Hi, next project: a twin-wheel swivel caster with a foot-operated total lock. It's for the people who build medical carts and shop display trolleys. They want something light that steers easily in tight aisles and then stays exactly where it's parked. A loaded trolley weighs 160 kg and stands on four of these, but floors are uneven, so assume three of them carry it. The frames have flat 70 mm square pads with four M6 holes, on squares anywhere from 38 to 48 mm. Floor to pad can be 115 mm at most. Nothing may swing further out than 115 mm from the swivel axis, and each caster should stay under 600 g.

It has to get over 5 mm door thresholds at a walk, run quietly on tiles and leave no marks on vinyl. It's used indoors, 0 to 40 °C, on floors that get mopped and have threads and hair lying about. One press of a shoe, 150 N at most, must stop both rolling and swivelling, and it has to stay locked by itself. Releasing it is also a job for the foot. Once locked, it may swing 15 degrees at most before it catches. Two locked casters must hold the loaded trolley on a 1 in 20 ramp. People stamp on these things, so the foot control should take 300 N.

We'll make 200,000 a year. We're a press shop with some plastics moulding. Our tools take strip up to 3 mm thick, and nobody on the line adjusts or shims anything by hand.

The designer's answer:

## What the trolley asks of one caster

- **Weight:** 160 kg on three casters is 53 kg each. I design for 60 kg, or 590 N, because loads are rarely central.
- **Ramp:** 1,570 N / 20 = 78 N, so each of two locked casters holds 39 N. At a friction of 0.6 the brake must press its treads with at least 65 N.
- **Foot:** 300 N at the far end of the pedal, with the pedal already down.

## The choices that fix the layout

| Choice | Option | At the brief's limits | Result |
|---|---|---|---|
| Wheel | 50 mm | Climbing 5 mm from rest takes 0.75 of the load | Loses |
| | 75 mm | 0.58 of the load; caster 104.5 mm high | Chosen |
| | 100 mm | 0.48, but about 130 mm high with the same head | Too high |
| Swivel head | One ball row, 21 mm radius | The load acts 33 mm off the axis, outside the row, so the fork tips | Loses |
| | One row beyond 33 mm radius | Lies under the frame bolts, which start at 27 mm | No room |
| | Two rows, one above and one below the fork | The lower row takes the tipping | Chosen |
| Lock | Shoe on the pedal, separate swivel pin | Two foot actions | Loses |
| | One rocking leaf with shoe and tooth | One action does both | Chosen |
| Axle | Bare M6 bolt | About 345 MPa at the thread root; tightening pinches the wheels | Loses |
| | M6 bolt in a 10 mm sleeve | 44 MPa in the sleeve | Chosen |

The wheels trail the swivel axis by 33 mm, so a push turns the fork. The price is a tipping moment of 590 × 33 = 19.5 Nm.

## A head built not to tip or rattle

Thirty 4 mm balls at 21 mm radius carry the fork. Twenty-four more, at 16.5 mm, sit under its crown. Taken as two points, the front of the lower row bears 590 × (33 − 21) / (21 + 16.5) = 190 N and the rear of the upper row 780 N.

A riveted kingpin clamps the top plate and two race cups into one stack. Its 9 mm square shank keys the lower cup to the plate, which the swivel lock needs. Nobody may shim, so the lower cup is drawn 0.4 mm too deep and the riveting die closes it onto the balls. It springs back to about 0.1 mm of play.

The upper cup drops away under the bolt slots and leaves 5.9 mm for a 5.2 mm M6 nut. Its skirt shields the balls.

## One pedal, two locks

The leaf rocks on a cross rivet above the wheels. Released, a torsion spring (about 0.4 Nm) lifts its outer end against the pedal's cam. That keeps the pedal level and the shoe 1.5 mm off the treads.

The pedal turns 30 degrees. Its cam nose rides over a crease in the leaf and rocks it about 7 degrees. The shoe goes into both treads, and a tooth at the leaf's inner end rises into the notched rim of the lower cup. The nose passes over centre, so the pedal stays down. The pedal's front end remains ahead of its rivet, where a shoe can tread it back; a toe can also lift the outer end.

There are 24 notches, 3 mm wide, and the tooth's tip is 1.4 mm wide. It goes straight in over 1.6 mm of each 5.2 mm pitch. Otherwise the leaf's tongue flexes, and the tooth snaps in within 3.6 mm, or about 10 degrees. Its flank bears after another 1 mm, so the fork turns up to about 13 degrees. The leaf's 0.6 mm of side play between the legs can add nearly 2 more. On the ramp the tooth holds 39 × 33 / 20.5 = 63 N.

Two hooks on the pedal stop under the fork's deck. A 300 N foot puts 300 × 32.5 / 17.5 = 560 N on them, or 19 MPa over about 30 mm².

## Braking without adjustment

A rigid shoe would rely on the rubber's squeeze alone, and a little wear would take most of it. The 1.4 mm leaf is therefore also the spring. I estimate 200 N on the shoe, 140 to 270 N over the tolerances. That holds about 120 N per caster, and about 80 N after 0.5 mm of tread wear.

## Wheels that stay free

Bolt and nut pull the fork's legs against a 52 mm sleeve. Hubs, spacer and guards add up to 51.2 mm, so the wheels keep 0.8 mm of play and turn independently. Each hub bears on 20.3 mm of sleeve: 295 / (10 × 20.3) = 1.45 MPa on average, which suits greased polypropylene. Die-cast zinc centres would add nearly 300 g a pair and break the mass limit. A guard inside each rim keeps threads off the bore's outer end; the inner ends are open to the gap between the wheels.

## Materials and processes at 200,000 a year

| Piece | Material | Process | What it asks of the shape |
|---|---|---|---|
| Top plate, 2.5 mm | S355, zinc plated | Blank, pierce, press | Webs beside slots no thinner than the sheet; sloped dish |
| Race cups, 1.5 mm | S355, zinc plated | Blank, draw, coin, trim, pierce | No undercuts; grooves a little wider than the balls |
| Fork, 2.5 mm | S355, zinc plated | Blank, draw in stages, coin, wipe ears down, trim, pierce | Inside radii of 1.5 mm or more; holes pierced after forming |
| Brake leaf, 1.4 mm | C45, zinc plated | Progressive die, drill eyes, harden, temper, plate, bake | Generous bends; reliefs beside the eyes |
| Return spring | Spring steel, zinc plated | Coil, plate, bake | Straight legs |
| Kingpin, two brake rivets | C10C, zinc plated | Cold head, set in assembly | Soft tails |
| Pedal | PA6-GF30 | Injection mould, two slides | Pockets and draft |
| Wheel centres | PP | Injection mould, drill bore | Even walls |
| Treads | TPE | Mould over the centre | Keying lugs |
| Thread guards | PP | Injection mould | Thin disc, gated at the edge |
| Axle sleeve | E355, zinc plated | Saw from tube | 10 × 1.9 mm tube |

Bought: 54 balls, nylon M10 washer as spacer, M6 × 65 bolt and self-locking M6 nut.

## Order of assembly

1. Stand the kingpin on its head. Add plate, upper cup, greased upper balls, fork, lower balls and lower cup.
2. Upset the kingpin's tail while the die closes the lower cup.
3. Lay in leaf and spring on a slave pin, push it out with the cross rivet and set that.
4. Bring in the pedal from above and behind, hooks through the leaf's windows, and rivet it.
5. Stack wheels, spacer and guards on the sleeve, slide them between the legs, bolt up and try both locks.

## Check against the brief

| Target | Verdict |
|---|---|
| Share of a 160 kg trolley | To be tested. I estimate 130 MPa in the fork's body at 590 N, but the unhardened ball grooves will bed in under the first loads. How much play that adds is still to be measured; if the head then rattles, the races must be hardened |
| 70 mm pad | Met: 60 mm plate |
| M6 on 38 to 48 mm squares | Missed in part: below about 44 mm the bolts must come from above. At 38 mm there is room for a plain nut but no washer, and the bolt may stand at most 7 mm below the plate. Question to the buyer: can these pads be bolted from above, on such terms? If not, the swivel head must become narrower before release |
| Height 115 mm | Met: 104.5 mm |
| Swing 115 mm | Met: about 103 mm, at the pedal's tip in mid-travel |
| 600 g | Met: 520 g |
| 5 mm threshold, quiet, no marks | To be tested |
| 0 to 40 °C, mopped floors, threads | To be tested; steel is plated, but the bores are guarded only at their outer ends. If hair winds in between the wheels, the inner ends need guards too |
| Lock with 150 N, stay down, release by foot | To be tested; I estimate 70 to 100 N to lock |
| Catch within 15 degrees | To be tested: about 13 degrees until the tooth bears, and nearly 2 more if all the leaf's side play adds up, which leaves no margin. Before release the leaf's eyes must stand wider, to take up part of that play |
| 1 in 20 ramp, 39 N each | Missed in part: the weakest casters fall short once their treads wear. To be tested in both rolling directions; estimate 120 N, 80 N after 0.5 mm of wear |
| 300 N on the pedal | To be tested; 19 MPa on the hooks, but the ears' roots may yield locally |
| 3 mm strip, no adjusting | Met: 2.5 mm at most, nothing to set |

The brake fades as the treads wear, and nothing takes that up. A caster whose shoe starts at 140 N holds less than the ramp's 39 N after about 0.6 mm, and a parked trolley could roll away. Before release the leaf needs a softer shoe arm with a deeper bite, tested to hold those 39 N still with its treads worn to a set limit, and to lock with 150 N at most. The model does not have this new arm yet, nor the wider-set eyes, nor a narrower swivel head. With the brake on, a foot on the pedal may pass yield locally in the notches at the ears' roots; I expect a very small set there, but no sum shows it yet. It has to be worked out for repeated stamps of 300 N, and if it grows, the ears need wider roots with rounder notches.

design.py (build123d, millimetres) builds the pieces and their assembly, and ends with product, the parts list, where each made piece names the folder of its shop programs. Its other words: bodies: what moves as one, the first standing still; joins: how the copies of a body hold; joints: a tree, each at 0 in the pose drawn; holds_by: the pair that keeps a setting, or hand, or load; flexible: thin and springy; stops: copies that meet at the end of a range; followers: pushed along until they touch; springs: their two ends; order: each copy with the way it comes from, and how far; show: about six seconds of the product at work; stands: false if it is held, hung or bolted down; mounted: what a wall, door or bench holds; set: formed after fitting; carries: the load of its use; yearly: how many are made in a year; spec: the ratings, loads, sizes and flows of such a product.

FILE: design.py
"""Twin-wheel swivel caster. The pedal's cam rocks a leaf, whose shoe grips both treads while its tooth locks the swivel."""
from math import degrees, radians, tan

from build123d import *


# Layout: the swivel axis is z; places are (x, z) above the floor.
# Outlines and sections are lists of corners: (u, v) or (u, v, radius).
HEIGHT, DECK_Z, WHEEL_R = 104.5, 88, 37.5
AXLE, LEAF_PIVOT, PEDAL_PIVOT = (33, WHEEL_R), (42.5, 78.5), (68.5, 78.5)
BOLT_TURN, GUARD_TURN, WHEEL_TURN = 23, -38, 180

# Top plate: slots for M6 bolts on the standard caster squares of 38 to 48.
# Under 44 the bolts come from above, into ISO 4032 nuts that slide in over the upper cup's shoulder.
PLATE_W, PLATE_T, PLATE_CLIP, DISH = 60, 2.5, 3.5, 3
SLOT_W, BOLT_SQUARES = 6.4, (38, 48)
PLATE_LINE = [(0, -DISH), (8.3, -DISH, 0.8), (10.8, 0, 3.5), (45, 0)]

# Kingpin: its square shank swells in riveting until it fills the holes, and keys the toothed cup to the plate
PIN_HEAD_D, PIN_HEAD_H, PIN_EDGE = 15.5, 2.2, 0.8
PIN_HOLE, PIN_CORNER, PIN_TAIL_D, PIN_TAIL_H = 9, 2, 14, 2.5

# Swivel head: two greased rows of balls, in grooves that are coined into cups and fork
BALL_D, TRACK_R, HEAD_PLAY = 4, 2.05, 0.1
UPPER_ROW, LOWER_ROW = (30, 21, 92.9), (24, 16.5, 88.5)  # count, radius, height

# Race cups: upper faces, from the face on which the two meet
CUP_T, SKIRT_R, SKIRT_H, NUT_ROOM = 1.5, 25.4, 6.3, 5.9
CUPS_Z, PIN_GRIP = HEIGHT - DISH - PLATE_T - CUP_T, PLATE_T + 2 * CUP_T
RING_Z = CUP_T + DISH
UPPER_LINE = [(0, CUP_T), (10.5, CUP_T, 2), (14, RING_Z, 3), (18.2, RING_Z, 3), (19.2, RING_Z - NUT_ROOM, 1.2), (23.4, RING_Z - NUT_ROOM, 3), (27.2, -8)]
LOWER_LINE = [(0, 0), (12, 0, 4), (14.6, -10.7, TRACK_R), (26, -10.7)]
CUP_SET = 0.4  # the lower cup is drawn so much deeper; the riveting die closes it on the balls, and it springs back by HEAD_PLAY
NOTCHES, NOTCH_W, NOTCH_R, TEETH_R = 24, 3, 18.7, 21.7

# Fork: from the swivel axis, at the deck's upper face
FORK_W, FORK_T, FORK_BEND, NOSE_X, FORK_DEEP, FORK_LONG = 57, 2.5, 4.5, 2, 65, 80
CROWN_LINE = [(0, 4.7), (18.3, 4.7, FORK_BEND), (20, 3.3, 2), (24.4, 3.3, 4), (25.3, -3)]
CROWN_ROOT = 2
LEDGE_Z = -7.5  # leg and ear share one edge where a side punch trims both
CROWN_HOLE, AXLE_HOLE = 29, 6.2
LEG = [(-30, -12), (-19, -15.8, 20), (40.8, -70.5, 8.8), (39.6, -20.5, 27), (56, LEDGE_Z)]
NOTCH_X, SLIT, EAR_GAP = 52.5, 3, 23  # laid flat, the ears stand a thickness apart, and as far from the tongue
EAR_X, EAR_ROOT = NOTCH_X + SLIT, EAR_GAP / 2 + FORK_BEND
EAR_LINE = [(EAR_GAP / 2, -20), (EAR_GAP / 2, 0, FORK_BEND), (EAR_ROOT + 0.1, 0)]
EAR = [(EAR_X, LEDGE_Z, 0.7), (59, LEDGE_Z, 2), (69.3, -17.1, 5), (75.9, -7.7, 5), (67.5, -3.3, 2), (66.5, 0)]
DECK_REAR = [(57, FORK_W / 2 + 0.1), (63.3, 21.5, 10), (EAR[-1][0], EAR_ROOT)]
SLIT_END = EAR_ROOT + 0.5
REST_TONGUE = [(NOTCH_X, 4.4, 1.2), (56.5, 4.4, 1.2)]  # carries the front of the released pedal

# Brake rivets: round head, hollow tail that is rolled over
RIVET_HEAD_D, RIVET_HEAD_H, RIVET_BORE, ROLL_D, ROLL_H = 8.6, 2.2, 3.8, 7.6, 1.1
RIVET_HOLLOW = 1, 1.8  # the hollow's depth at its wall and on its axis
RIVET_D, RIVET_HOLE = 5, 5.1
FORK_HOLES = [(AXLE, AXLE_HOLE), (LEAF_PIVOT, RIVET_HOLE), (PEDAL_PIVOT, RIVET_HOLE)]

# Brake leaf: upper faces and half of the plan, from the cross rivet
LEAF_T = 1.4
SHOE_W, SHOE_X, SHOE_Z, LIP_OUT, LIP_BEND, LIP_R = 50.4, 26, -22.8, 4.8, 65, 2.5
SHOE_SLOT, SHOE_SLOT_Y = (17.5, 3.2, 1.2), 12.7  # in the middle of the shoe's bend, so that both edges bite
WEB_Z, WEB_Y, LEAF_BEND, EYE_R, EYES_W, TONGUE_Y = 6.1, 22.1, 2.1, 4.2, 51.4, 7
SHOE_LINE = [(5.6, WEB_Z, 4), (20.3, -4.3, LEAF_BEND + LEAF_T), (SHOE_X, -16.9, 14),
             (SHOE_X, SHOE_Z, 3), (SHOE_X + LIP_OUT, SHOE_Z - LIP_OUT / tan(radians(LIP_BEND)))]
TONGUE_LINE = [(-22.1, 6.3), (-20.4, -0.5, LEAF_BEND), (-5, WEB_Z, 4)]  # ends in the tooth
TOOTH = [(0, 0.7), (0.5, 1.2), (2.6, 1.4, 0.4), (2.6, TONGUE_Y, 0.4)]  # depth under the tip, half width: a lead-in, then flanks tapered to let go under load
EYE_LINE = [(WEB_Y, WEB_Z), (EYES_W / 2, WEB_Z, LEAF_BEND + LEAF_T), (EYES_W / 2, -EYE_R)]
TONGUE_PLAN = [(-2, TONGUE_Y, 2), (-2, 13, 2), (-EYE_R, 15)]  # long enough to spring back if tooth lands on tooth
NECK_Y, WINDOW_X, WINDOW_Y, WINDOW_W, WINDOW_R = 20.9, 3.5, 8, 6.2, 1.5  # each window lets a hook of the pedal through
EYE_PLAN = [(EYE_R, WEB_Y), (EYE_R, NECK_Y, 1.1)]
WINDOW_END, NECK_END = 15.2, [(3.5, NECK_Y, 2), (5.5, SHOE_W / 2, 2)]  # down the slope from the web

# Return spring: on the cross rivet, between the wheels. One leg bears under the deck, the other under the leaf
WIRE_D, COIL_R, COIL_PITCH, COILS = 1.6, 3.55, 1.7, 2
COIL_END = COILS * COIL_PITCH / 2
SPRING_LEGS, SPRING_TURN, SPRING_PRELOAD = (8.9, 9.3), 72, 16  # lengths under leaf and deck; degrees
LEG_SLOT, LEG_SLOT_AT = (11, 2.4), (-4.7, -COIL_END)  # in the tongue, keeps the spring in the middle

# Pedal: from its rivet. The cam's nose passes over centre, then two hooks stop under the deck.
# The front end stays ahead of the rivet, where a foot treads it off.
PEDAL_W, PEDAL_TOP, PEDAL_END, PEDAL_EDGE, PEDAL_CORNER, DRAFT = 22.2, 11.5, 32.5, 1.2, 4.5, 1
PEDAL_TRAVEL, LEAF_TRAVEL, PEDAL_BORE, LAND = 30, 7.2, RIVET_D + 0.2, 5.5
PAD = [(-15, 4, 3), (-15, PEDAL_TOP, 1.6), (PEDAL_END, PEDAL_TOP, 1.6), (PEDAL_END, 7.5, 1.6), (13.3, 5.2, 14)]
CAM = [(7.7, -7.4, 1.6), (3.5, -8.6, 6), (-3.3, -8.9, 1.6), (-5.2, -4.2, 6)]
NOSE, NOSE_R, NOSE_L = (-2.5, -7.2), 1.7, 20.6  # has no draft, so that it bears along its length
HOOK_Z = DECK_Z - FORK_T - PEDAL_PIVOT[1]
HOOK = [(-19.8, HOOK_Z, 0.5), (-14.7, HOOK_Z, 2.5), (-9, 13), (-1, 4), (-5.2, 2.5), (-15.6, 1.6, 3), (-19.8, 5, 1)]  # as it stands with the pedal down
POCKET = [(2.5, 8.3, 1), (20, 8.3, 0.8), (11.5, 4, 15), (6.5, -4.1, 0.8), (4.1, -2.3, 0.8), (4.8, 1.5, 5)]
GRIP_X, GRIP_L, GRIP_R, GRIP_H = (-9.5, 20, 26), 18, 1.8, 0.6
PEDAL_WEB, HOOKS_W, HOLLOW_W, CORE_W = 1.8, 20.4, 11.4, 16.6
HOLLOW = [(-22, 9.6), (0, 9.4, 1), (0, 4.8, 1), (-5, 4.6, 4.5), (-5.8, -7), (-22, -7.2)]
UNDER_CORES = [(2.6, 4.4, -5.2), (24.9, 10, 8.8)]  # middle, length, ceiling

# Wheels: along z from the tread's middle, the outer side up
WHEEL_W, WHEEL_Y, CROWNING, SHOULDER_R = 22, 13.5, 0.2, 1.2
SIDE, RIM_R, RECESS_R, LEAN = WHEEL_W / 2, 32.5, 26.7, 0.3
WALL, RECESS_Z, HUB_R, HUB_ENDS = 2.8, 8, 8, (-12.3, 8)
BORE = 10.2  # sized after moulding and greased; it bears on the sleeve over the whole hub
RIBS, RIB_T, RIB_Z, LUGS, LUG = 8, 1.6, -9, 12, (3, 8, 5)
CENTRE_SECTION = [(0, HUB_ENDS[1]), (HUB_R - LEAN, HUB_ENDS[1]), (HUB_R, WALL / 2, 1), (RECESS_R - 2, RECESS_Z, 1), (RECESS_R - 0.1, RECESS_Z, 0.5),
                  (RECESS_R, SIDE, 1.2), (RIM_R, SIDE), (RIM_R + LEAN, 0), (RIM_R, -SIDE), (RIM_R - WALL + LEAN, -SIDE, 0.5),
                  (RIM_R - WALL, 7.7, 0.5), (28.5, 7.7, 0.5), (27.2, 5.6, 1), (25.2, 5.4, 1),
                  (HUB_R, -WALL / 2, 1), (HUB_R - LEAN, HUB_ENDS[0]), (0, HUB_ENDS[0])]  # hub and dished web

# Thread guard: from the face that lies on the leg
GUARD_R, GUARD_FLAT_R, GUARD_CONE = 25.8, 15, 1.3
DIMPLE_R, DIMPLE = 20, [(1.9, 0.2), (2.7, -0.2), (3.1, -0.2), (3.9, 0.2)]  # a shallow ring
GUARD_T, BOSS_R, BOSS_H, GUARD_L, GUARD_BORE = 1.5, 7, 0.8, 4.3, 10.2
GUARD_SECTION = [(GUARD_BORE / 2, 0), (BOSS_R, 0), (BOSS_R, -BOSS_H), (GUARD_FLAT_R, -BOSS_H, 10), (GUARD_R, -BOSS_H - GUARD_CONE, 0.6),
                 (GUARD_R, -BOSS_H - GUARD_CONE - GUARD_T), (GUARD_FLAT_R, -BOSS_H - GUARD_T, 10),
                 (BOSS_R, -BOSS_H - GUARD_T, 0.5), (BOSS_R - 0.1, -GUARD_L), (GUARD_BORE / 2 + 0.05, -GUARD_L)]

# Axle
SLEEVE_D, SLEEVE_WALL, SLEEVE_L, SPACER_T, BOLT_L = 10, 1.9, FORK_W - 2 * FORK_T, 2, 65


def rounded(corners):
    """The face inside a closed list of corners."""
    with BuildSketch() as face:
        with BuildLine():
            FilletPolyline([c[:2] for c in corners], radius=[sum(c[2:]) for c in corners], close=True)
        make_face()
    return face.sketch


def flipped(corners):
    return [(u, -v, *r) for u, v, *r in corners[::-1]]


def mirrored(half):
    return half + flipped(half)


def under(line, t):
    """The other face of a sheet of thickness t, which lies to the right of the line."""
    points = [Vector(c[:2]) for c in line]
    ways = [(b - a).normalized() for a, b in zip(points, points[1:])]
    other = []
    for corner, p, a, b in zip(line, points, ways[:1] + ways, ways + ways[-1:]):
        p += Vector(a.Y + b.Y, -a.X - b.X) * t / (1 + a.dot(b))
        other.append((p.X, p.Y, *(r + (t if a.cross(b).Z > 0 else -t) for r in corner[2:])))
    return other


def sheet(line, t):
    """The section of a sheet."""
    return rounded(line + under(line, t)[::-1])


def turned(section):
    """A section (r, z), revolved about z."""
    with BuildPart() as body:
        with BuildSketch(Plane.XZ):
            add(section)
        revolve()
    return body.part


def cored_bore(d, ends):
    """A moulded bore: a straight land about z = 0, and draft toward both ends."""
    low, high = [(d / 2 + 0.01 * (abs(z) - LAND / 2), z) for z in ends]
    return turned(rounded([(0, ends[0]), low, (d / 2, -LAND / 2), (d / 2, LAND / 2), high, (0, ends[1])]))


def track(balls, side, level):
    """The groove over (side 1) or under (-1) a row of balls, for a piece whose origin lies at that level."""
    _, radius, z = balls
    with BuildPart() as groove:
        with Locations((0, 0, z - level - side * (TRACK_R - BALL_D / 2))):
            Torus(radius, TRACK_R)
    return groove.part


def on_fork(place):
    return place[0], place[1] - DECK_Z


def pin_hole():
    with BuildSketch() as hole:
        RectangleRounded(PIN_HOLE, PIN_HOLE, PIN_CORNER)
    return hole.sketch


def make_top_plate():
    with BuildPart() as plate:
        add(turned(sheet(PLATE_LINE, PLATE_T)))
        with BuildSketch() as outline:
            Rectangle(PLATE_W, PLATE_W)
            chamfer(outline.vertices(), PLATE_CLIP)
            fillet(outline.vertices(), PLATE_T / 2)
            with PolarLocations(sum(BOLT_SQUARES) / 8 ** 0.5, 4, 45):
                SlotCenterToCenter((BOLT_SQUARES[1] - BOLT_SQUARES[0]) / 2 ** 0.5, SLOT_W, mode=Mode.SUBTRACT)
            add(pin_hole(), mode=Mode.SUBTRACT)
        extrude(amount=10, both=True, mode=Mode.INTERSECT)
    return plate.part


def make_kingpin():
    with BuildPart() as pin:
        with BuildSketch():
            Circle(PIN_HEAD_D / 2)
        extrude(amount=PIN_HEAD_H)
        extrude(pin_hole(), -PIN_GRIP)
        with BuildSketch(Plane.XY.offset(-PIN_GRIP)):
            Circle(PIN_TAIL_D / 2)
        extrude(amount=-PIN_TAIL_H)
        levels = pin.edges().group_by(Axis.Z)
        fillet(levels[0] + levels[-1], PIN_EDGE)
    return pin.part


def make_upper_cup():
    with BuildPart() as cup:
        add(turned(sheet(UPPER_LINE, CUP_T)))
        add(track(UPPER_ROW, 1, CUPS_Z), mode=Mode.SUBTRACT)
        Cylinder(SKIRT_R, 2 * SKIRT_H, mode=Mode.INTERSECT)
        extrude(pin_hole(), 10, both=True, mode=Mode.SUBTRACT)
    return cup.part


def lower_line(deeper):
    return [(r, z - deeper * (z < 0), *radius) for r, z, *radius in LOWER_LINE]


def make_lower_cup(deeper=0):
    with BuildPart() as cup:
        add(turned(sheet(lower_line(deeper), CUP_T)))
        add(track(LOWER_ROW, -1, CUPS_Z + HEAD_PLAY + deeper), mode=Mode.SUBTRACT)
        with BuildSketch():
            Circle(TEETH_R)
            with PolarLocations(TEETH_R, NOTCHES):
                RectangleRounded(2 * (TEETH_R - NOTCH_R), NOTCH_W, CUP_T / 2, mode=Mode.SUBTRACT)
            add(pin_hole(), mode=Mode.SUBTRACT)
        extrude(amount=20, both=True, mode=Mode.INTERSECT)
    return cup.part


def fork_form(inset):
    """The drawn shell before trimming, filled: its outside at inset 0, its inside at FORK_T."""
    with BuildPart() as form:
        with BuildSketch(Plane.XY.offset(-inset)):
            SlotCenterPoint((FORK_LONG, 0), (NOSE_X, 0), FORK_W - 2 * inset)
            split(bisect_by=Plane.YZ.offset(FORK_LONG), keep=Keep.BOTTOM)
        extrude(amount=inset - FORK_DEEP)
        fillet(form.edges().group_by(Axis.Z)[-1].sort_by(Axis.X)[:-1], FORK_BEND - inset)
        add(turned(rounded(under(CROWN_LINE, inset) + [(0, -10)])))
        fillet(form.edges(Select.NEW), CROWN_ROOT + inset)
    return form.part


def make_fork():
    notch_x = NOTCH_X + SLIT / 2
    with BuildPart() as ear:
        with BuildSketch(Plane.YZ):
            add(sheet(EAR_LINE, FORK_T))
        extrude(amount=FORK_LONG)
        with BuildSketch(Plane.XZ):
            add(rounded([(notch_x, 1), (notch_x, -FORK_BEND), (EAR_X, -FORK_BEND), *EAR, (EAR[-1][0], 1)]))
        extrude(amount=-EAR_ROOT, mode=Mode.INTERSECT)
    with BuildPart() as fork:
        add(fork_form(0))
        add(fork_form(FORK_T), mode=Mode.SUBTRACT)
        add([track(UPPER_ROW, -1, DECK_Z), track(LOWER_ROW, 1, DECK_Z)], mode=Mode.SUBTRACT)
        with BuildSketch(Plane.XZ):  # legs
            add(rounded(LEG + [(FORK_LONG, LEG[-1][1]), (FORK_LONG, 10), (LEG[0][0], 10)]))
        extrude(amount=FORK_W, both=True, mode=Mode.INTERSECT)
        with BuildSketch():  # the deck's rear edge, the pedal's notch and the crown's hole
            add(rounded(mirrored([(FORK_LONG, FORK_W), (DECK_REAR[0][0], FORK_W), *DECK_REAR, (notch_x, EAR_ROOT), (NOTCH_X, EAR_GAP / 2), *REST_TONGUE])))
            Circle(CROWN_HOLE / 2)
        extrude(amount=10, both=True, mode=Mode.SUBTRACT)
        add(ear.part)
        mirror(ear.part, Plane.XZ)
        with BuildSketch(Pos(notch_x, 0)):  # the round ends of the slits that free the ears
            with GridLocations(0, 2 * (SLIT_END - SLIT * 1.5), 1, 2):
                SlotOverall(3 * SLIT, SLIT, rotation=90)
        extrude(amount=10, both=True, mode=Mode.SUBTRACT)
        with BuildSketch(Plane.XZ):
            for place, hole in FORK_HOLES:
                with Locations(on_fork(place)):
                    Circle(hole / 2)
        extrude(amount=FORK_W, both=True, mode=Mode.SUBTRACT)
    return fork.part


def leaf_face(start, end):
    """The plane of the leaf between two corners of its line."""
    way = Vector(at(end)) - Vector(at(start))
    return Plane(Vector(at(start)), x_dir=way, z_dir=way.cross(Vector(0, 1, 0)))


def shoe_slot():
    """A slot that is punched flat and then bent with the shoe."""
    (long, wide, corner), radius = SHOE_SLOT, SHOE_LINE[-2][2]
    arc = degrees(wide / (radius + LEAF_T / 2))
    with BuildPart() as slot:
        with BuildSketch(Pos(-radius - LEAF_T / 2, SHOE_SLOT_Y)):
            Rectangle(LEAF_T + 0.2, long)
        revolve(axis=Axis.Y, revolution_arc=arc)
        fillet(slot.edges().group_by(SortBy.LENGTH)[0], corner)
    return Location((SHOE_X + radius, 0, SHOE_Z + radius * tan(radians(LIP_BEND / 2))), (0, -(LIP_BEND + arc) / 2, 0)) * slot.part


def make_brake_leaf():
    web_end = SHOE_LINE[0][0] + LEAF_T
    with BuildPart() as eye:
        with BuildSketch(Plane.YZ):
            add(sheet(EYE_LINE, LEAF_T))
        extrude(amount=EYE_R, both=True)
        fillet(eye.edges().filter_by(Axis.Y).group_by(Axis.Z)[0], EYE_R - 0.2)
        with Locations(Plane.XZ):
            Cylinder(RIVET_HOLE / 2, FORK_W, mode=Mode.SUBTRACT)
    with BuildPart() as leaf:
        with BuildSketch(Plane.XZ):
            add(sheet(TONGUE_LINE + SHOE_LINE, LEAF_T))
        extrude(amount=-SHOE_W / 2)
        fillet(leaf.edges().group_by(Axis.Y)[-1].sort_by(Axis.X)[-1], LIP_R)
        with BuildSketch():
            add(rounded([(-40, 0), (-40, TONGUE_Y), *TONGUE_PLAN, (-EYE_R, WEB_Y), *EYE_PLAN, (web_end, NECK_Y), (web_end, SHOE_W), (40, SHOE_W), (40, 0)]))
            with Locations((WINDOW_X + WINDOW_W / 2, WINDOW_Y)):
                RectangleRounded(WINDOW_W, WINDOW_W, WINDOW_R, mode=Mode.SUBTRACT)
        extrude(amount=40, both=True, mode=Mode.INTERSECT)
        with BuildSketch(leaf_face(*TONGUE_LINE[:2])):
            add(rounded([*TOOTH, (4, TONGUE_Y), (0, 2 * TONGUE_Y)]))
        extrude(amount=2 * LEAF_T, both=True, mode=Mode.SUBTRACT)
        with BuildSketch(leaf_face(*SHOE_LINE[:2])):
            add(rounded([(0, NECK_Y), *NECK_END, (WINDOW_END, SHOE_W / 2), (0, SHOE_W)]))
            with Locations((WINDOW_END / 2, WINDOW_Y)):
                RectangleRounded(WINDOW_END, WINDOW_W, WINDOW_R)
        extrude(amount=2 * LEAF_T, both=True, mode=Mode.SUBTRACT)
        add(shoe_slot(), mode=Mode.SUBTRACT)
        add(eye.part)
        mirror(about=Plane.XZ)
        with BuildSketch(Pos(*LEG_SLOT_AT, WEB_Z - LEAF_T / 2)):
            SlotOverall(*LEG_SLOT)
        extrude(amount=5, both=True, dir=(-0.2, 0, 1), mode=Mode.SUBTRACT)
    return leaf.part


def make_return_spring():
    with BuildPart() as spring:
        with BuildLine():
            Helix(COIL_PITCH, 2 * COIL_END, COIL_R, center=(0, 0, -COIL_END))
        with BuildSketch(Plane.XZ) as wire:
            with Locations((COIL_R, -COIL_END)):
                Circle(WIRE_D / 2)
        sweep(is_frenet=True)
        extrude(wire.sketch, SPRING_LEGS[0])
        extrude(Pos(0, 0, 2 * COIL_END) * wire.sketch, -SPRING_LEGS[1])
    return spring.part


def rivet(d, grip):
    """The head's underside lies at z = 0, the rolled end beyond z = -grip."""
    with BuildPart() as part:
        with BuildSketch(Plane.XZ):
            add(rounded([(0, 0), (0, RIVET_HOLLOW[1] - grip), (RIVET_BORE / 2, RIVET_HOLLOW[0] - grip), (RIVET_BORE / 2, -grip - ROLL_H, 1),
                         (ROLL_D / 2, -grip - ROLL_H, 0.7), (ROLL_D / 2, -grip), (d / 2, -grip), (d / 2, 0)]))
            with BuildLine():
                Polyline((0, RIVET_HEAD_H), (0, 0), (RIVET_HEAD_D / 2, 0), (RIVET_HEAD_D / 2, 0.5))
                TangentArc((0, RIVET_HEAD_H), (RIVET_HEAD_D / 2, 0.5), tangent=(1, 0))
            make_face()
        revolve()
    return part.part


def make_cross_rivet():
    return rivet(RIVET_D, FORK_W)


def make_pedal_rivet():
    return rivet(RIVET_D, EAR_GAP + 2 * FORK_T)


def pedal_hollow():
    """The room between the hooks, open to the front; its ceiling rests on the fork's tongue."""
    mouth, back = HOLLOW[0][0], HOLLOW[1][0] + 1
    with BuildPart() as hollow:
        with BuildSketch(Plane.XZ):
            add(rounded(HOLLOW))
        extrude(amount=PEDAL_W, both=True)
        with BuildSketch(Pos(mouth, 0)):
            Trapezoid(HOLLOW_W, back - mouth, 90 - DRAFT, rotation=-90, align=(Align.CENTER, Align.MIN))
        extrude(amount=PEDAL_TOP, both=True, mode=Mode.INTERSECT)
    return hollow.part

def pedal_cores():
    """The pockets under the cam and under the pad."""
    with BuildPart() as cores:
        for x, length, z in UNDER_CORES:
            with BuildSketch(Pos(x, 0, -10)):
                RectangleRounded(length, CORE_W, 1.2)
            extrude(amount=z + 10, taper=DRAFT)
            fillet(cores.edges().group_by(Axis.Z)[-1], 0.8)
    return cores.part

def pad_corners(spare=0.1):
    """A block just larger than the pedal, which rounds the pad's rear corners."""
    with BuildPart() as block:
        with BuildSketch(Plane.XY.offset(PEDAL_TOP + spare)):
            RectangleRounded(2 * (PEDAL_END + spare), PEDAL_W + 2 * spare, PEDAL_CORNER)
        extrude(amount=-2 * PEDAL_TOP)
        fillet(block.edges().group_by(Axis.Z)[-1], 2)
    return block.part


def make_pedal():
    with BuildPart() as pedal:
        with BuildSketch(Plane.XZ):
            add(rounded(PAD + CAM))
        extrude(amount=PEDAL_W / 2)
        with BuildSketch(Plane.XZ.offset(PEDAL_WEB / 2)):
            add(rounded(POCKET))
        extrude(amount=PEDAL_W / 2, mode=Mode.SUBTRACT)
        draft(pedal.faces().filter_by(Plane.XZ, reverse=True), Plane.XZ, DRAFT)
        fillet(pedal.faces().sort_by(Axis.Y)[0].outer_wire().edges(), PEDAL_EDGE)
        fillet(pedal.faces().filter_by(Plane.XZ).sort_by(Axis.Y)[1].edges(), 0.6)
        add(pad_corners(), mode=Mode.INTERSECT)
        with BuildSketch(Plane.XZ):
            add(rounded(HOOK), rotation=PEDAL_TRAVEL)
        extrude(amount=HOOKS_W / 2, taper=DRAFT / 2)
        mirror(about=Plane.XZ)
        add(cored_bore(PEDAL_BORE, (-PEDAL_W / 2, PEDAL_W / 2)), rotation=(90, 0, 0), mode=Mode.SUBTRACT)
        for (x, z), r, length in [(NOSE, NOSE_R, NOSE_L)] + [((x, PEDAL_TOP + GRIP_H - GRIP_R), GRIP_R, GRIP_L) for x in GRIP_X]:
            with BuildSketch(Plane((x, 0, z))):
                SlotOverall(length, 2 * r, rotation=90)
                split(bisect_by=Plane.YZ)
            revolve(axis=Axis((x, 0, z), (0, 1, 0)))
        add([pedal_hollow(), pedal_cores()], mode=Mode.SUBTRACT)
    return pedal.part


def make_wheel_centre():
    with BuildPart() as centre:
        with BuildSketch(Plane.XY.offset(RIB_Z)):  # ribs on the inner side, up to the web
            with PolarLocations((HUB_R + RIM_R - WALL) / 2, RIBS):
                Rectangle(RIM_R - HUB_R, RIB_T)
        extrude(amount=RECESS_Z - RIB_Z, taper=-DRAFT / 2)
        add(turned(rounded([(HUB_R - WALL, 0), (RIM_R, RECESS_Z + 1.5), (HUB_R - WALL, SIDE)])), mode=Mode.SUBTRACT)
        add(turned(rounded(CENTRE_SECTION)))
        with BuildSketch():  # lugs that key the tread
            with PolarLocations(RIM_R, LUGS):
                Rectangle(*LUG[:2])
        extrude(amount=LUG[2] / 2, both=True, taper=2 * DRAFT)
        Hole(BORE / 2)
    return centre.part


def tyre():
    """The wheel's outside, filled."""
    with BuildPart() as body:
        with BuildSketch(Plane.XZ) as section:
            with BuildLine():
                flanks = Polyline(mirrored([(WHEEL_R - CROWNING, SIDE), (0, SIDE)]))
                ThreePointArc(flanks @ 0, (WHEEL_R, 0), flanks @ 1)
            make_face()
            fillet(section.vertices().group_by(Axis.X)[-1], SHOULDER_R)
        revolve()
    return body.part


def make_tread():
    with BuildPart() as tread:
        add(tyre())
        Hole(RIM_R - 1)
        add(make_wheel_centre(), mode=Mode.SUBTRACT)
    return tread.part


def make_thread_guard():
    slope = GUARD_CONE / (GUARD_R - GUARD_FLAT_R)
    with BuildPart() as guard:
        add(turned(rounded(GUARD_SECTION)))
        with Locations(Location((DIMPLE_R, 0, -BOSS_H - slope * (DIMPLE_R - GUARD_FLAT_R)), (0, degrees(slope), 0))):
            add(turned(rounded(DIMPLE)), mode=Mode.SUBTRACT)
    return guard.part


def make_axle_sleeve():
    with BuildPart() as sleeve:
        Cylinder(SLEEVE_D / 2, SLEEVE_L)
        Hole(SLEEVE_D / 2 - SLEEVE_WALL)
    return sleeve.part


def make_spacer():
    """Nylon washer M10."""
    with BuildPart() as washer:
        with BuildSketch():
            Circle(10)
            Circle(5.25, mode=Mode.SUBTRACT)
        extrude(amount=SPACER_T)
    return washer.part


def make_ball():
    with BuildPart() as ball:
        Sphere(BALL_D / 2)
    return ball.part


def hexagon(height):
    """The chamfered 10 mm hexagon of M6."""
    with BuildPart() as body:
        with BuildSketch():
            RegularPolygon(5, 6, major_radius=False)
        extrude(amount=height)
        add(turned(rounded([(0, 0), (4.9, 0), (5.9, 0.6), (5.9, height - 0.6), (4.9, height), (0, height)])), mode=Mode.INTERSECT)
    return body.part


def make_axle_bolt():
    """ISO 4017 M6."""
    with BuildPart() as bolt:
        with BuildSketch():
            Circle(3)
        extrude(amount=-BOLT_L)
        chamfer(bolt.edges().sort_by(Axis.Z)[0], 0.6)
        add(hexagon(4))
    return bolt.part


def make_axle_nut():
    """ISO 7040 M6."""
    with BuildPart() as nut:
        add(hexagon(5.2))
        with Locations((0, 0, 6.1)):
            Cone(4.7, 4, 1.8)
        Hole(3)
    return nut.part


def at(place, y=0):
    return [place[0], y, place[1]]


def across(place, y, turn=0):
    """On the cross axis through place, with the piece's z pointing outward."""
    return Location(at(place, y), (-90 if y > 0 else 90, 0, turn))


def row(count, radius, z):
    return [Pos(0, 0, z) * place for place in PolarLocations(radius, count)]


if __name__ == "__main__":
    ball, centre, tread, guard = make_ball(), make_wheel_centre(), make_tread(), make_thread_guard()
    assembly = Compound(children=[
        Location((0, 0, HEIGHT)) * make_top_plate(),  # Top plate-1
        Location((0, 0, HEIGHT - DISH)) * make_kingpin(),  # Kingpin-1
        Location((0, 0, CUPS_Z)) * make_upper_cup(),  # Upper cup-1
        Location((0, 0, CUPS_Z)) * make_lower_cup(),  # Lower cup-1
        *[place * ball for place in row(*UPPER_ROW) + row(*LOWER_ROW)],  # Ball
        Location((0, 0, DECK_Z)) * make_fork(),  # Fork-1
        Location(at(LEAF_PIVOT)) * make_brake_leaf(),  # Brake leaf-1
        across(LEAF_PIVOT, 0, SPRING_TURN) * make_return_spring(),  # Return spring-1
        across(LEAF_PIVOT, FORK_W / 2) * make_cross_rivet(),  # Cross rivet-1
        Location(at(PEDAL_PIVOT)) * make_pedal(),  # Pedal-1
        across(PEDAL_PIVOT, -EAR_GAP / 2 - FORK_T) * make_pedal_rivet(),  # Pedal rivet-1
        *[across(AXLE, y, WHEEL_TURN) * centre for y in (-WHEEL_Y, WHEEL_Y)],  # Wheel centre
        *[across(AXLE, y, WHEEL_TURN) * tread for y in (-WHEEL_Y, WHEEL_Y)],  # Tread
        *[across(AXLE, y, GUARD_TURN) * guard for y in (-SLEEVE_L / 2, SLEEVE_L / 2)],  # Thread guard
        across(AXLE, 0) * make_axle_sleeve(),  # Axle sleeve-1
        across(AXLE, 0) * Pos(0, 0, -SPACER_T / 2) * make_spacer(),  # Spacer-1
        across(AXLE, -FORK_W / 2, BOLT_TURN) * make_axle_bolt(),  # Axle bolt-1
        across(AXLE, FORK_W / 2) * make_axle_nut(),  # Axle nut-1
    ])

UPPER_BALLS = [f"Ball-{n + 1}" for n in range(UPPER_ROW[0])]
LOWER_BALLS = [f"Ball-{n + 1 + UPPER_ROW[0]}" for n in range(LOWER_ROW[0])]
UP, DOWN, NEAR, FAR = [0, 0, 1], [0, 0, -1], [0, -1, 0], [0, 1, 0]
RATED = 590
LEAF_TIP, DECK_TIP = [list((across(LEAF_PIVOT, 0, SPRING_TURN) * Pos(COIL_R, way * leg, way * COIL_END)).position) for way, leg in zip((-1, 1), SPRING_LEGS)]

product = {
    "name": "Twin-wheel swivel caster with total lock",
    "yearly": 200000,
    "pieces": {
        "Top plate": {"folder": "top_plate", "material": "structural steel S355", "finish": "zinc steel"},
        "Kingpin": {"folder": "kingpin", "material": "cold-heading steel C10C", "finish": "zinc steel", "set": True},
        "Upper cup": {"folder": "upper_cup", "material": "structural steel S355", "finish": "zinc steel"},
        "Lower cup": {"folder": "lower_cup", "material": "structural steel S355", "finish": "zinc steel", "set": True},
        "Fork": {"folder": "fork", "material": "structural steel S355", "finish": "zinc steel"},
        "Brake leaf": {"folder": "brake_leaf", "material": "steel C45", "finish": "zinc steel"},
        "Return spring": {"folder": "return_spring", "material": "spring steel", "finish": "zinc steel", "flexible": True},
        "Cross rivet": {"folder": "cross_rivet", "material": "cold-heading steel C10C", "finish": "zinc steel", "set": True},
        "Pedal": {"folder": "pedal", "material": "PA6-GF30", "finish": "#747176 plastic"},
        "Pedal rivet": {"folder": "pedal_rivet", "material": "cold-heading steel C10C", "finish": "zinc steel", "set": True},
        "Wheel centre": {"folder": "wheel_centre", "material": "PP", "finish": "#94949c plastic"},
        "Tread": {"folder": "tread", "material": "TPE", "finish": "#4a4c52 plastic"},  # 80 Shore A
        "Thread guard": {"folder": "thread_guard", "material": "PP", "finish": "#8c8b94 plastic"},
        "Axle sleeve": {"folder": "axle_sleeve", "material": "structural steel S355", "finish": "zinc steel"},
        "Spacer": {"bought": "NYLON M10"},
        "Ball": {"bought": f"BALL {BALL_D}"},
        "Axle bolt": {"bought": f"ISO4017 M6x{BOLT_L}"},
        "Axle nut": {"bought": "ISO7040 M6"},
    },
    "bodies": {
        "plate": ["Top plate-1", "Kingpin-1", "Upper cup-1", "Lower cup-1"],
        # Spacer and guards are shut in on the sleeve with play, and are free to turn
        "fork": ["Fork-1", "Cross rivet-1", "Return spring-1", "Pedal rivet-1", "Axle sleeve-1", "Axle bolt-1", "Axle nut-1", "Spacer-1", "Thread guard-1", "Thread guard-2"],
        "near wheel": ["Wheel centre-1", "Tread-1"],
        "far wheel": ["Wheel centre-2", "Tread-2"],
        "pedal": ["Pedal-1"],
        "leaf": ["Brake leaf-1"],
    },
    "joins": [
        ["Kingpin-1", "Lower cup-1", "stake"], ["Cross rivet-1", "Fork-1", "stake"], ["Pedal rivet-1", "Fork-1", "stake"],
        *[[f"Tread-{n}", f"Wheel centre-{n}", "overmould"] for n in (1, 2)],
    ],
    "joints": [
        # With the pedal down, the leaf's tooth locks the swivel in a notch of the lower cup and its shoe holds both wheels
        {"name": "swivel", "type": "hinge", "on": "plate", "moves": "fork", "at": [0, 0, UPPER_ROW[2]], "axis": UP},
        {"name": "near wheel", "type": "hinge", "on": "fork", "moves": "near wheel", "at": at(AXLE, -WHEEL_Y), "axis": NEAR},
        {"name": "far wheel", "type": "hinge", "on": "fork", "moves": "far wheel", "at": at(AXLE, WHEEL_Y), "axis": NEAR},
        {"name": "pedal", "type": "hinge", "on": "fork", "moves": "pedal", "at": at(PEDAL_PIVOT), "axis": FAR, "range": [0, PEDAL_TRAVEL], "holds_by": ["Brake leaf-1", "Pedal-1"]},
        {"name": "brake", "type": "hinge", "on": "fork", "moves": "leaf", "at": at(LEAF_PIVOT), "axis": FAR, "range": [0, LEAF_TRAVEL]},
    ],
    "stops": [{"joint": "pedal", "at": end, "between": ["Pedal-1", "Fork-1"]} for end in (0, PEDAL_TRAVEL)],
    "followers": [{"joint": "brake", "between": ["Brake leaf-1", "Pedal-1"], "toward": -1}],
    "springs": [{"copy": "Return spring-1", "from": ["fork", DECK_TIP], "to": ["leaf", LEAF_TIP]}],
    "order": [
        {"put": ["Kingpin-1"]},  # the head is built upside down, with the balls in grease
        *[{"put": copies, "from": DOWN, "travel": 80} for copies in (["Top plate-1"], ["Upper cup-1"], UPPER_BALLS, ["Fork-1"], LOWER_BALLS, ["Lower cup-1"], ["Brake leaf-1"], ["Return spring-1"])],
        {"put": ["Cross rivet-1"], "from": FAR, "travel": 70},
        {"put": ["Pedal-1"], "from": [1, 0, 1], "travel": 40},
        {"put": ["Pedal rivet-1"], "from": NEAR, "travel": 50},
        # Each tread is moulded in place on its centre
        *[{"group": f"wheel {n}", "steps": [{"put": [f"Wheel centre-{n}"]}, {"put": [f"Tread-{n}"], "from": NEAR, "travel": 30}]} for n in (1, 2)],
        {"group": "wheels", "steps": [
            {"put": ["Axle sleeve-1"]},
            {"put": ["Spacer-1"], "from": NEAR, "travel": 40},
            *[{"put": copies, "from": way, "travel": 40} for n, way in ((1, NEAR), (2, FAR)) for copies in ([f"@wheel {n}"], [f"Thread guard-{n}"])],
        ]},
        {"put": ["@wheels"], "from": DOWN, "travel": 70},
        {"put": ["Axle bolt-1"], "from": NEAR, "travel": 75},
        {"put": ["Axle nut-1"], "from": FAR, "travel": 20},
    ],
    "show": [
        {"move": {"near wheel": 360, "far wheel": 360}, "seconds": 1},
        {"move": {"swivel": 360, "near wheel": 490, "far wheel": 230}, "seconds": 2.5},
        {"move": {"pedal": PEDAL_TRAVEL}, "seconds": 1.5},
        {"move": {"pedal": 0}, "seconds": 1},
    ],
    "stands": False,
    "mounted": ["Top plate-1"],
    "carries": [{"on": ["Axle sleeve-1"], "newtons": RATED, "way": UP}],  # the floor pushes on the treads, and the hubs on the sleeve
    "spec": {
        "size": [None, None, HEIGHT],
        "grams": 520,
        "mates": [["Top plate-1", f"holes {side}"] for side in BOLT_SQUARES],
        "work": [{"drive": "pedal", "by": "foot", "out": "brake", "travel": 7, "newtons": 8000}],
        "loads": [{"joint": "pedal", "newtons": 300},
                  *[{"on": f"Tread-{n}", "newtons": RATED / 2, "way": UP, "at": [AXLE[0], y, 0]} for n, y in ((1, -WHEEL_Y), (2, WHEEL_Y))]],
    },
}
